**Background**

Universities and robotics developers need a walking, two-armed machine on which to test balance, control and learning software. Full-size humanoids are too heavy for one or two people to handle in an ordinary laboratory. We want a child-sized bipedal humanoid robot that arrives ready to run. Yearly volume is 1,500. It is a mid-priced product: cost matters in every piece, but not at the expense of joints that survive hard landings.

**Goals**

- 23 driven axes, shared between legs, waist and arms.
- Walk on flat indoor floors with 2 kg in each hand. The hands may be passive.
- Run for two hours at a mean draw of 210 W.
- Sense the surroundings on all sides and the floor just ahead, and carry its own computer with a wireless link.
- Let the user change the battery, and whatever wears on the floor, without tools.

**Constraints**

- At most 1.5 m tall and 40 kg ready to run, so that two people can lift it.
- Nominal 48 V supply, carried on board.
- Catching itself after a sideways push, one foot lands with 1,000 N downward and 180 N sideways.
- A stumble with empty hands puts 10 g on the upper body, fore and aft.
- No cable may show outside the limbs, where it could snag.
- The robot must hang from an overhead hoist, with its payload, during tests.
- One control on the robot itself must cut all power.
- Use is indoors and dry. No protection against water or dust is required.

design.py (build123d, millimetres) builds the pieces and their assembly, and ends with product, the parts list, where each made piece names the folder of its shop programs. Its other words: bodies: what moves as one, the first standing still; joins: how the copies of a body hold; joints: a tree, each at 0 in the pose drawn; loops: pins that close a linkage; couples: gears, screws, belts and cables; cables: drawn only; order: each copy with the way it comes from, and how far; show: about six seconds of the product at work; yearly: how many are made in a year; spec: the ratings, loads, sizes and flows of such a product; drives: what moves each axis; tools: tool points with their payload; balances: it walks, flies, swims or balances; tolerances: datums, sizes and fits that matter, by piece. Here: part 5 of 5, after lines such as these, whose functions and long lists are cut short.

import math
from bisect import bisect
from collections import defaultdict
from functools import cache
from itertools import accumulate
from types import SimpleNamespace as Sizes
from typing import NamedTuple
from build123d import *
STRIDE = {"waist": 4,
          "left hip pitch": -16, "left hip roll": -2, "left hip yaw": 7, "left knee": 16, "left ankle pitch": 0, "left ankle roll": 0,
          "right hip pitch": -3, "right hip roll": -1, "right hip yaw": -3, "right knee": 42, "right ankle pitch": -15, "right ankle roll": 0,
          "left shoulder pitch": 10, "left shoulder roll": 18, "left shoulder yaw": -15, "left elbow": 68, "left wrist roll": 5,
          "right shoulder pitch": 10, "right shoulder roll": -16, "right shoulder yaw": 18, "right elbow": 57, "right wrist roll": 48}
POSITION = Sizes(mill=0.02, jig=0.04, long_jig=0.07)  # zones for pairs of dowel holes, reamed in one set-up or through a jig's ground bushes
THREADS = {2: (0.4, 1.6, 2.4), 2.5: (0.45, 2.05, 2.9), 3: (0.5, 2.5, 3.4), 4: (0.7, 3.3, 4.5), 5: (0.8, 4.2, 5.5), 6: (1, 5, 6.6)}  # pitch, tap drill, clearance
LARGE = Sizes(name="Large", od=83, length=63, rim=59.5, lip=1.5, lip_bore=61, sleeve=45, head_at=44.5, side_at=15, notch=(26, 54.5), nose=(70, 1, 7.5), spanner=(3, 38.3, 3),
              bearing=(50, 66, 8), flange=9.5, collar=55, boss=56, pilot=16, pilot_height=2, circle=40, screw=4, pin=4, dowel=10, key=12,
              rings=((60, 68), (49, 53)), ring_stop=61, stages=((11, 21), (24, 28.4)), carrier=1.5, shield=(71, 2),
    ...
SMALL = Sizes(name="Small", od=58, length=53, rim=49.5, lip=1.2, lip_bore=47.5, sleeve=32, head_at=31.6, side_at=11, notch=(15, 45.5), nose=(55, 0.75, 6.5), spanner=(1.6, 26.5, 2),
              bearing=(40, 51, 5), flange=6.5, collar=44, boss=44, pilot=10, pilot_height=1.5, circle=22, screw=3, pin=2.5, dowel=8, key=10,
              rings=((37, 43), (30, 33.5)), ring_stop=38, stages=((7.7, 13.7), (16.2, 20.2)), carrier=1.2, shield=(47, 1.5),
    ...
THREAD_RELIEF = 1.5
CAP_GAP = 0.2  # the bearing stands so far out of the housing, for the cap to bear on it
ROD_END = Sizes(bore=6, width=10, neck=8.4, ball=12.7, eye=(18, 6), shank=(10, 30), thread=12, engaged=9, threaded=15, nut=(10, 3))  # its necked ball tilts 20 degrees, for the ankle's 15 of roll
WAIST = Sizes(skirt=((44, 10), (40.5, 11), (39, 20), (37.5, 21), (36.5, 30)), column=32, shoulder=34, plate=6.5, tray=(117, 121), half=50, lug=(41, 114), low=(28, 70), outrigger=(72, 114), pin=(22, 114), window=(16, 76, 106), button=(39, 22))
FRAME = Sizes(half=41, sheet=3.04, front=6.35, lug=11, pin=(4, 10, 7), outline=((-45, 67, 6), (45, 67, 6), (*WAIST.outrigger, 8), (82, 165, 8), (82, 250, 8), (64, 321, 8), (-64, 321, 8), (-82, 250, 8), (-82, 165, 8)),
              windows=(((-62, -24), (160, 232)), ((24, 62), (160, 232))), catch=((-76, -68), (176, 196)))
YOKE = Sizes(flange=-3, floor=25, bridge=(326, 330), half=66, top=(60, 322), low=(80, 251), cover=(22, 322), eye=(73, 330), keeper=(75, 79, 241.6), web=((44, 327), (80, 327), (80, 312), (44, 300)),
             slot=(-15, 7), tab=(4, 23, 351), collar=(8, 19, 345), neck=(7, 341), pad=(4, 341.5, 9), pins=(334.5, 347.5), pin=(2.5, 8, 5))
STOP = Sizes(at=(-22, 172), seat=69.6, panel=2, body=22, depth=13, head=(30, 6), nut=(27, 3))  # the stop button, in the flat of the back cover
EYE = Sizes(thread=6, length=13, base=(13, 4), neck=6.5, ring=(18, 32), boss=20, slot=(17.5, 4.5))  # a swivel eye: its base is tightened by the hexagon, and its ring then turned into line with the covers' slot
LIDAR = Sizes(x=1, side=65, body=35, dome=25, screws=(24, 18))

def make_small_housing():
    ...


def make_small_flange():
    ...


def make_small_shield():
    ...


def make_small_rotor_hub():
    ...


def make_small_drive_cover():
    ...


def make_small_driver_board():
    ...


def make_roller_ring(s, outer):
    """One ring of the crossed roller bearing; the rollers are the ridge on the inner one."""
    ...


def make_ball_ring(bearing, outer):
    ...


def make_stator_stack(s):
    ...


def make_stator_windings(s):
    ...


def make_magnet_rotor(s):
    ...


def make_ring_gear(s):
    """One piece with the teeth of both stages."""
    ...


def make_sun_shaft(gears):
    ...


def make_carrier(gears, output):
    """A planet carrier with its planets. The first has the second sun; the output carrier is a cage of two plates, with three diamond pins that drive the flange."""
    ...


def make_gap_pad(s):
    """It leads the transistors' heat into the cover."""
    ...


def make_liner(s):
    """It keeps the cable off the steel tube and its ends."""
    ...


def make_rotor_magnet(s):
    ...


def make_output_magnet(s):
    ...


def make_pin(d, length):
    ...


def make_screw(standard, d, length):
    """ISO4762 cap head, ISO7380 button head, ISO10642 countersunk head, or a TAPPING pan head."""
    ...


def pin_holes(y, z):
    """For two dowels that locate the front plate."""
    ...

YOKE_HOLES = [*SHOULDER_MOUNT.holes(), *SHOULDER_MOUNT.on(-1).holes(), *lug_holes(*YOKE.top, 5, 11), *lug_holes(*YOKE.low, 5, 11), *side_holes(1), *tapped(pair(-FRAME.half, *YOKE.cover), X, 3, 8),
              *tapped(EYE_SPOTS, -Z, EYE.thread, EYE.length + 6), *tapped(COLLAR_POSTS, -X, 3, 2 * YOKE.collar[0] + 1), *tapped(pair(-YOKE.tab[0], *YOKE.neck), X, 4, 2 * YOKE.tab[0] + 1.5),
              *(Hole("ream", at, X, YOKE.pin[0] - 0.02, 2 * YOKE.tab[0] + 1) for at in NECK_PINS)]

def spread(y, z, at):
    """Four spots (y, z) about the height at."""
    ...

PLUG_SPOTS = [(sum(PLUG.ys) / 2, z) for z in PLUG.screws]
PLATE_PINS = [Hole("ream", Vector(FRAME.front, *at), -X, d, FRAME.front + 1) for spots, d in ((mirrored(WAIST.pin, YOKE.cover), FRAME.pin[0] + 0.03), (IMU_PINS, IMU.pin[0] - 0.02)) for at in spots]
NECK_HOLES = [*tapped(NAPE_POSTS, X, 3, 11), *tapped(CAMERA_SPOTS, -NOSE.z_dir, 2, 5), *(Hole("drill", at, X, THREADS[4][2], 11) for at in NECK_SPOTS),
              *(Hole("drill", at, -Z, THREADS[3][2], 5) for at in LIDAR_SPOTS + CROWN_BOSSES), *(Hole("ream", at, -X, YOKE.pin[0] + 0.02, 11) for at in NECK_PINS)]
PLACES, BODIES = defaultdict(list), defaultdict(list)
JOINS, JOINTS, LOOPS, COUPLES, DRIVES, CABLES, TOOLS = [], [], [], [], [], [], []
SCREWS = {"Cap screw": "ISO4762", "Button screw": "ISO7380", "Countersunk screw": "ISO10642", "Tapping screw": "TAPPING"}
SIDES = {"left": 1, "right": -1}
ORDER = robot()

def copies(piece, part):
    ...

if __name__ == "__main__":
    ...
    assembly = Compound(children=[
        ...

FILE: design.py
        *copies("Small drive cover", make_small_drive_cover()),  # Small drive cover
        *copies("Small driver board", make_small_driver_board()),  # Small driver board
        *copies("Small first carrier", make_carrier("Small", False)),  # Small first carrier
        *copies("Small flange", make_small_flange()),  # Small flange
        *copies("Small front bearing inner", make_ball_ring(SMALL.front_bearing, False)),  # Small front bearing inner
        *copies("Small front bearing outer", make_ball_ring(SMALL.front_bearing, True)),  # Small front bearing outer
        *copies("Small gap pad", make_gap_pad(SMALL)),  # Small gap pad
        *copies("Small housing", make_small_housing()),  # Small housing
        *copies("Small liner", make_liner(SMALL)),  # Small liner
        *copies("Small magnet rotor", make_magnet_rotor(SMALL)),  # Small magnet rotor
        *copies("Small output carrier", make_carrier("Small", True)),  # Small output carrier
        *copies("Small output encoder ring", make_output_magnet(SMALL)),  # Small output encoder ring
        *copies("Small rear bearing inner", make_ball_ring(SMALL.rear_bearing, False)),  # Small rear bearing inner
        *copies("Small rear bearing outer", make_ball_ring(SMALL.rear_bearing, True)),  # Small rear bearing outer
        *copies("Small ring gear", make_ring_gear(SMALL)),  # Small ring gear
        *copies("Small roller inner ring", make_roller_ring(SMALL, False)),  # Small roller inner ring
        *copies("Small roller outer ring", make_roller_ring(SMALL, True)),  # Small roller outer ring
        *copies("Small rotor encoder ring", make_rotor_magnet(SMALL)),  # Small rotor encoder ring
        *copies("Small rotor hub", make_small_rotor_hub()),  # Small rotor hub
        *copies("Small shield", make_small_shield()),  # Small shield
        *copies("Small stator", make_stator_stack(SMALL)),  # Small stator
        *copies("Small sun shaft", make_sun_shaft("Small")),  # Small sun shaft
        *copies("Small windings", make_stator_windings(SMALL)),  # Small windings
        *copies("Button screw M2x5", make_screw("ISO7380", 2, 5)),  # Button screw M2x5
        *copies("Button screw M3x8", make_screw("ISO7380", 3, 8)),  # Button screw M3x8
        *copies("Button screw M4x6", make_screw("ISO7380", 4, 6)),  # Button screw M4x6
        *copies("Button screw M5x12", make_screw("ISO7380", 5, 12)),  # Button screw M5x12
        *copies("Button screw M5x16", make_screw("ISO7380", 5, 16)),  # Button screw M5x16
        *copies("Cap screw M2x10", make_screw("ISO4762", 2, 10)),  # Cap screw M2x10
        *copies("Cap screw M2x6", make_screw("ISO4762", 2, 6)),  # Cap screw M2x6
        *copies("Cap screw M2x8", make_screw("ISO4762", 2, 8)),  # Cap screw M2x8
        *copies("Cap screw M3x10", make_screw("ISO4762", 3, 10)),  # Cap screw M3x10
        *copies("Cap screw M3x12", make_screw("ISO4762", 3, 12)),  # Cap screw M3x12
        *copies("Cap screw M3x14", make_screw("ISO4762", 3, 14)),  # Cap screw M3x14
        *copies("Cap screw M3x6", make_screw("ISO4762", 3, 6)),  # Cap screw M3x6
        *copies("Cap screw M3x8", make_screw("ISO4762", 3, 8)),  # Cap screw M3x8
        *copies("Cap screw M4x14", make_screw("ISO4762", 4, 14)),  # Cap screw M4x14
        *copies("Cap screw M4x16", make_screw("ISO4762", 4, 16)),  # Cap screw M4x16
        *copies("Cap screw M5x60", make_screw("ISO4762", 5, 60)),  # Cap screw M5x60
        *copies("Cap screw M6x20", make_screw("ISO4762", 6, 20)),  # Cap screw M6x20
        *copies("Countersunk screw M3x10", make_screw("ISO10642", 3, 10)),  # Countersunk screw M3x10
        *copies("Countersunk screw M3x12", make_screw("ISO10642", 3, 12)),  # Countersunk screw M3x12
        *copies("Countersunk screw M3x8", make_screw("ISO10642", 3, 8)),  # Countersunk screw M3x8
        *copies("Countersunk screw M4x10", make_screw("ISO10642", 4, 10)),  # Countersunk screw M4x10
        *copies("Countersunk screw M4x14", make_screw("ISO10642", 4, 14)),  # Countersunk screw M4x14
        *copies("Dowel 2x5", make_pin(2, 5)),  # Dowel 2x5
        *copies("Dowel 2.5x8", make_pin(2.5, 8)),  # Dowel 2.5x8
        *copies("Dowel 2.5x10", make_pin(2.5, 10)),  # Dowel 2.5x10
        *copies("Dowel 4x10", make_pin(4, 10)),  # Dowel 4x10
        *copies("Dowel 4x12", make_pin(4, 12)),  # Dowel 4x12
        *copies("Dowel 8x36", make_pin(8, 36)),  # Dowel 8x36
        *copies("Dowel 8x40", make_pin(8, 40)),  # Dowel 8x40
        *copies("Tapping screw 2.9x13", make_screw("TAPPING", 2.9, 13)),  # Tapping screw 2.9x13
        *copies("Tapping screw 2.9x9.5", make_screw("TAPPING", 2.9, 9.5)),  # Tapping screw 2.9x9.5
    ])


SILVER, BLACK = "#c6c9cd paint", "#1b1c1e paint"


def made(material, finish, *names):
    return {name: {"folder": name.lower().replace(" ", "_"), "material": material, "finish": finish} for name in names}


def handed(*names):
    return [f"{side.title()} {name}" for name in names for side in SIDES]


def sized(*names):
    return [f"{s.name} {name}" for name in names for s in (LARGE, SMALL)]


def bought(name, material, finish, **parts):
    """A bought unit's parts, with their grams."""
    return {part.replace("_", " "): {"bought": name, "material": material, "finish": finish, "grams": grams} for part, grams in parts.items()}


def thread(d, at, to, male=False, pitch=None):
    return {"male": male, "d": d, "pitch": pitch or THREADS[d][0], "from": list(at), "to": list(to)}


# Cap screws are of class 12.9, the other machine screws 10.9; all are set with medium thread locker. Glued seats in the drives take a retaining compound for 175 C.
# Face, nape and visor are of a black grade that passes the lidar's infrared; the visor is smoked. One LED strip lights the bar from behind, and another lies on the ring's back.
PIECES = {
    **made("aluminium A356", BLACK, "Pelvis", *handed("hip link"), "Waist", "Neck", "Handle"),
    **made("aluminium A356", SILVER, "Roll link", *handed("thigh", "shin", "upper arm", "forearm"), "Foot", "Pitch link", "Shoulder link", "Wrist"),
    **made("aluminium A356", "aluminium", "Yoke", "Crank"),
    **made("PC-ABS", SILVER, "Pelvis cover", "Roll cover", *handed("thigh cover", "shin cover"), "Knee lid", "Groove strip", "Chest cover", "Back cover", "Shoulder cover", "Shoulder back", "Forearm lid"),
    **made("PC-ABS", "#1b1c1e plastic", *handed("hip cap"), "Knee cap", "Calf cover", "Foot shell", "Elbow cap", "Collar", "Crown"),
    **made("PC", "#0b0c0f plastic", "Face", "Nape", "Visor"),
    **made("PC", "#5fd8ff plastic", "Light ring", "Light bar"),
    **made("rubber", "black rubber", *handed("hand"), "Foot pad", "Arm pad"),
    **made("aluminium 6061-T6", "#1b1c1e anodised", *sized("housing")),
    **made("aluminium 7075-T6", "#1b1c1e anodised", *sized("bearing cap")),
    **made("aluminium 7075-T6", "aluminium", *sized("flange", "shield", "rotor hub")),
    **made("aluminium A380", BLACK, *sized("drive cover")),
    **made("aluminium 6061-T6", "aluminium", "Front plate", "Back plate", "Side plate"),
    **made("stainless steel 304", "stainless steel", *sized("cable tube"), "Long rod", "Short rod", "Ankle cross"),
    **made("FR4", "green", *sized("driver board"), "Power board"),
    **bought("frameless motor 75 x 20, 48 V, 1.6 N m (6.5 at peak), with 10k thermistor", "steel", "steel", Large_stator=285, Large_magnet_rotor=100),
    **bought("frameless motor 75 x 20, 48 V, 1.6 N m (6.5 at peak), with 10k thermistor", "copper", "copper", Large_windings=55),
    **bought("frameless motor 50 x 20, 48 V, 0.6 N m (1.65 at peak), with 10k thermistor", "steel", "steel", Small_stator=135, Small_magnet_rotor=47),
    **bought("frameless motor 50 x 20, 48 V, 0.6 N m (1.65 at peak), with 10k thermistor", "copper", "copper", Small_windings=25),
    **bought("hollow two-stage planetary gear set, ring 68, 22.5 to 1", "hardened steel", "steel", Slow_ring_gear=103, Slow_sun_shaft=22, Slow_first_carrier=56, Slow_output_carrier=170),
    **bought("hollow two-stage planetary gear set, ring 68, 14.3 to 1", "hardened steel", "steel", Fast_ring_gear=103, Fast_sun_shaft=22, Fast_first_carrier=90, Fast_output_carrier=110),
    **bought("hollow two-stage planetary gear set, ring 43, 16 to 1", "hardened steel", "steel", Small_ring_gear=34, Small_sun_shaft=13, Small_first_carrier=15, Small_output_carrier=38),
    **bought("sealed crossed roller bearing 50 x 66 x 8, width +0/-0.075", "bearing steel", "steel", Large_roller_outer_ring=42, Large_roller_inner_ring=40),
    **bought("sealed crossed roller bearing 40 x 51 x 5, width +0/-0.075", "bearing steel", "steel", Small_roller_outer_ring=14, Small_roller_inner_ring=14),
    **{f"{size} bearing {ring}": {"bought": f"BEARING {number}"} for size, number in (("Large front", 6803), ("Large rear", 6802), ("Small front", 6801), ("Small rear", 6800)) for ring in ("outer", "inner")},
    **bought("encoder ring of 20 poles, 34 x 44 x 2.5", "bonded NdFeB", "dark grey", Large_rotor_encoder_ring=9), **bought("diametric ring magnet N42SH, 9.75 x 19 x 2", "NdFeB", "nickel", Large_output_encoder_ring=3),
    **bought("encoder ring of 20 poles, 24 x 30 x 2", "bonded NdFeB", "dark grey", Small_rotor_encoder_ring=3), **bought("diametric ring magnet N42SH, 5.75 x 14 x 1.6", "NdFeB", "nickel", Small_output_encoder_ring=1.5),
    **bought("rod end M6, female, 6 bore, with high-angle ball", "steel", "zinc steel", Rod_end=15, Rod_end_ball=6),
    **bought("flanged composite bush 8 x 10 x 7.5", "bronze", "bronze", Bush=2),
    **bought("child's sports shoe, size 36", "rubber", "black rubber", Shoe_sole=190), **bought("child's sports shoe, size 36", "fabric", "#0e1b20 fabric", Shoe_upper=70),
    **bought("lithium battery pack 13S, 46.8 V 9 Ah, with protection, precharge for 4 mF, thermistor, main button and stop loop", "ABS", "#2a2c30 plastic", Battery=2500),
    **bought("battery blade socket 60 A, with two signal contacts", "PA6", "black plastic", Battery_socket=45),
    **bought("low-built stop button for a 22 mm hole, 13 deep, normally closed", "ABS", "#c8102e plastic", Stop_button=12),
    **bought("low-built stop button for a 22 mm hole, 13 deep, normally closed", "PA6", "black plastic", Stop_button_nut=1),
    **bought("eight-core computer module with heat sink, Wi-Fi and RS-485, 12 V 15 W", "aluminium", "#1b1c1e anodised", Computer=160),
    **bought("fan 40 x 10, 12 V 1 W", "PBT", "black plastic", Fan=14),
    **bought("boxed speaker 8 ohm 5 W", "ABS", "black plastic", Speaker=30),
    **bought("array of four microphones, 3.3 V", "FR4", "green", Microphone_array=3),
    **bought("six-axis inertial sensor, 5 V", "aluminium", "#1b1c1e anodised", Inertial_sensor=12),
    **bought("aluminium-housed resistor with flying leads, 4.7 ohm 50 W (700 W for 1 s)", "aluminium", "aluminium", Brake_resistor=32),
    **bought("thermal fuse with flying leads, 125 C, 15 A 60 V DC, bonded with thermal adhesive", "ceramic", "white plastic", Thermal_fuse=2),
    **bought("3D lidar, 360 x 59 degrees, 12 V 6.5 W", "aluminium", "dark grey paint", Lidar=265),
    **bought("stereo depth camera module, 80 x 55 degrees, 5 V 2 W", "aluminium", "dark grey paint", Camera=25),
    **bought("LED strip, cyan, 5 V 1 W", "FR4", "white plastic", LED_strip=1),

    **bought("self-adhesive LED strip that bends in its plane, 4 wide, cut to length, cyan, 5 V 1.5 W", "silicone", "white plastic", Ring_LED_strip=3),
    **bought("spacer 3.2 x 6 x 5", "PA6", "white plastic", Spacer=0.2),
    **bought("swivel eye bolt M6, 75 kg, stainless A2", "stainless steel", "stainless steel", Eye_bolt=8, Eye_ring=25),
    **bought("self-adhesive acrylic thermal gap pad, 3 mm, 3 W/m K, die-cut", "rubber", "grey rubber", Large_gap_pad=2.5),
    **bought("self-adhesive acrylic thermal gap pad, 2.5 mm, 3 W/m K, die-cut", "rubber", "grey rubber", Small_gap_pad=1),
    **bought("nylon sleeving 9 x 0.3, cut to length", "PA6", "white plastic", Large_liner=0.5), **bought("nylon sleeving 5 x 0.3, cut to length", "PA6", "white plastic", Small_liner=0.25),
    **bought("nylon cable bush for a 16 mm hole", "PA6", "white plastic", Large_cable_bush=0.15), **bought("nylon cable bush for a 10 mm hole", "PA6", "white plastic", Small_cable_bush=0.05),
    **bought("rubber grommet for a 12 mm hole, 12 x 8, 3 mm panel", "rubber", "black rubber", Grommet=1),
    **bought("nylon tie 2.5 x 100, 80 N, closed on a 3 mm cable", "PA6", "white plastic", Arm_cable_tie=0.3), **bought("nylon tie 2.5 x 100, 80 N, closed on a 4 mm cable", "PA6", "white plastic", Leg_cable_tie=0.3),
    "Rod end washer": {"bought": "ISO7089 M6"}, "Jam nut": {"bought": "ISO4035 M6"}, "Washer": {"bought": "ISO7089 M3"},
    **{name: {"bought": "ISO2338 " + name.split()[1]} for name in PLACES if name.startswith("Dowel")},
    **{name: {"bought": f"{SCREWS[kind]} {size}", "finish": "blackened steel" if kind == "Cap screw" else "zinc steel"} for name in PLACES for kind, _, size in [name.rpartition(" ")] if kind in SCREWS}}
PIECES["Grommet"]["flexible"] = True
PIECES |= bought("button head socket screw M2x5, 10.9, head 1.1 high", "steel", "zinc steel", Button_screw_M2x5=0.15)  # the rotor's encoder ring runs over its head
PIECES["Button screw M2x5"]["threads"] = [thread(2, (0, 0, 0), (0, 0, -5), True)]
PIECES["Rod end"]["threads"] = [thread(ROD_END.bore, (0, 0, -ROD_END.shank[1]), (0, 0, ROD_END.thread - ROD_END.shank[1]))]
PIECES["Eye bolt"]["threads"] = [thread(EYE.thread, (0, 0, 0), (0, 0, -EYE.length), True)]
PIECES["Stop button"]["threads"] = [thread(STOP.body, (0, 0, -STOP.panel), (0, 0, -STOP.panel - 5), True, 1)]
PIECES["Stop button nut"]["threads"] = [thread(STOP.body, (0, 0, 0), (0, 0, STOP.nut[1]), False, 1)]
for size in (LARGE, SMALL):
    nose_d, nose_pitch, nose_end = size.nose
    PIECES[f"{size.name} housing"]["threads"] = [thread(nose_d, (0, 0, -CAP_GAP), (0, 0, THREAD_RELIEF - nose_end), True, nose_pitch)]
    PIECES[f"{size.name} bearing cap"]["threads"] = [thread(nose_d, (0, 0, 0.3 - nose_end), (0, 0, -THREAD_RELIEF), False, nose_pitch)]
PIECES["Lidar"]["threads"] = [thread(3, (*at, 0), (*at, -7)) for at in spread(*LIDAR.screws, 0)]
PIECES["Battery socket"]["threads"] = [thread(3, (end * FRAME.half, *at), (end * (FRAME.half - 9), *at)) for at in PLUG_SPOTS for end in (1, -1)]


def held(holes, zone):
    return [{"at": list(hole.at + hole.along), "position": zone} for hole in holes]


NECK_FITS = [[hole for hole in holes if hole.kind == "ream"] for holes in (YOKE_HOLES, NECK_HOLES)]
TOLERANCES = {piece: {"features": features} for piece, features in {
    "Front plate": held(PLATE_PINS, POSITION.long_jig), "Waist": held(pin_holes(*WAIST.pin), POSITION.mill),
    "Yoke": held(pin_holes(*YOKE.cover), POSITION.mill) + held(NECK_FITS[0], POSITION.jig), "Neck": held(NECK_FITS[1], POSITION.jig)}.items()}


def move(seconds, **angles):
    return {"move": {name.replace("_", " "): angle - STRIDE[name.replace("_", " ")] for name, angle in angles.items()}, "seconds": seconds}


def stride(seconds, stand, swing, lifted):
    """One foot carries while the other is lifted or set down; the arms swing against the legs."""
    hip, knee, ankle_pitch = (-42, 72, -22) if lifted else (-16, 16, 0)
    back = (-12, 23, -11) if lifted else (-5, 43, -15)
    angles = {f"{swing}_hip_pitch": hip, f"{swing}_knee": knee, f"{swing}_ankle_pitch": ankle_pitch, f"{stand}_hip_pitch": back[0], f"{stand}_knee": back[1], f"{stand}_ankle_pitch": back[2],
              f"{swing}_hip_roll": SIDES[swing] * 5 * lifted, f"{swing}_ankle_roll": SIDES[swing] * -5 * lifted, f"{swing}_hip_yaw": SIDES[swing] * (4 if lifted else 10),
              f"{swing}_shoulder_pitch": 8 if lifted else 24, f"{stand}_shoulder_pitch": 0 if lifted else -16, "waist": SIDES[swing] * (2 if lifted else 7)}
    return move(seconds, **angles)


SHOW = [stride(0.6, "left", "right", True), stride(0.6, "left", "right", False), stride(0.6, "right", "left", True), stride(0.6, "right", "left", False),
        move(1.1, waist=-25, right_shoulder_pitch=-85, right_shoulder_roll=-35, right_shoulder_yaw=0, right_elbow=-5, right_wrist_roll=-90, left_shoulder_pitch=-20, left_shoulder_roll=25, left_shoulder_yaw=10, left_elbow=10, left_wrist_roll=-70),
        move(0.45, right_shoulder_yaw=-30), move(0.45, right_shoulder_yaw=20), move(0.45, right_shoulder_yaw=-30),
        move(1.1, **STRIDE)]

# Supply: the pack gives 46.8 V (54.6 V when full), 9 Ah and 60 A at peak; its own button cuts all power, and so does the stop button on the back cover, which opens the pack's loop through the socket.
# There is no brake: when the supply goes, each driver board shorts its windings.
# At switch-on the pack charges the drives' capacitors through its own precharge resistor before its main switch shuts.
# Two 6 mm2 leads join its socket to the power board, which feeds four chains and a converter, each through a fuse; the pack's own protection is the main fuse and switch.
#   The chains are loose single wires with thin ETFE insulation, free to twist along the hollow axes; each bundle is drawn as one cable
#   Each leg, 48 V behind a 20 A time-lag fuse (40 A for seconds, where the controller limits the leg), a 4 mm bundle of 2 x AWG 16 and an RS-485 pair: down the waist's tube to hip pitch,
#   then hip roll, hip yaw and knee. The left leg's passes through the waist drive's board first.
#   Each ankle drive has a 3 mm bundle of its own from the knee drive's board, behind an 8 A time-lag fuse there.
#   Each arm, 48 V behind a 10 A time-lag fuse, a 3 mm bundle of 4 x AWG 22, two to a pole, and an RS-485 pair: shoulder pitch, roll and yaw, elbow, wrist.
#   A drive takes its supply by a plug (large: XT30, and JST GH for the pair; small: a six-way Pico-Lock), and passes it on by a lead of its own, soldered to its board and staked with silicone.
#   That lead is threaded through the drive's tube on the bench. An XT30 passes a large hub's pilot; a Pico-Lock's contacts are clicked into their housing after threading, and can be drawn out again.
#   The two leads down the waist's tube get their upper plugs after threading.
#   In each drive the driver board feeds the motor's three phases (amplitude 75 A in the large and 25 A in the small at peak torque), reads the rotor's and the output's encoder ring,
#   and cuts the current back on the thermistors in windings and bridge.
#   Each RS-485 pair is terminated on the power board and, by a solder jumper, in its last drive (wrist, lower ankle).
#   From 58 V on the bus, a chopper on the power board burns the joints' braking power in the resistor on the front plate, by two AWG 18 wires.
#   A second switch in series, with a comparator of its own, is open below 55.6 V, so the pack can't feed a shorted chopper; a thermal fuse on the resistor backs up both.
#   12 V 4 A from the converter, which has a 2 A fuse on its 48 V side: the computer, and from it the two fans, the lidar, the front camera with the face's two LED strips, the rear camera, and speaker, microphones and inertial sensor.
product = {
    "name": "Humanoid robot", "yearly": 1500, "pieces": PIECES, "bodies": dict(BODIES), "joins": JOINS, "joints": JOINTS, "loops": LOOPS, "couples": COUPLES, "drives": DRIVES, "tools": TOOLS, "balances": True,
    "cables": CABLES, "order": ORDER, "show": SHOW, "tolerances": TOLERANCES,
    "spec": {"grams": 35500, "volts": 48, "watts": 210, "run_hours": 2}}
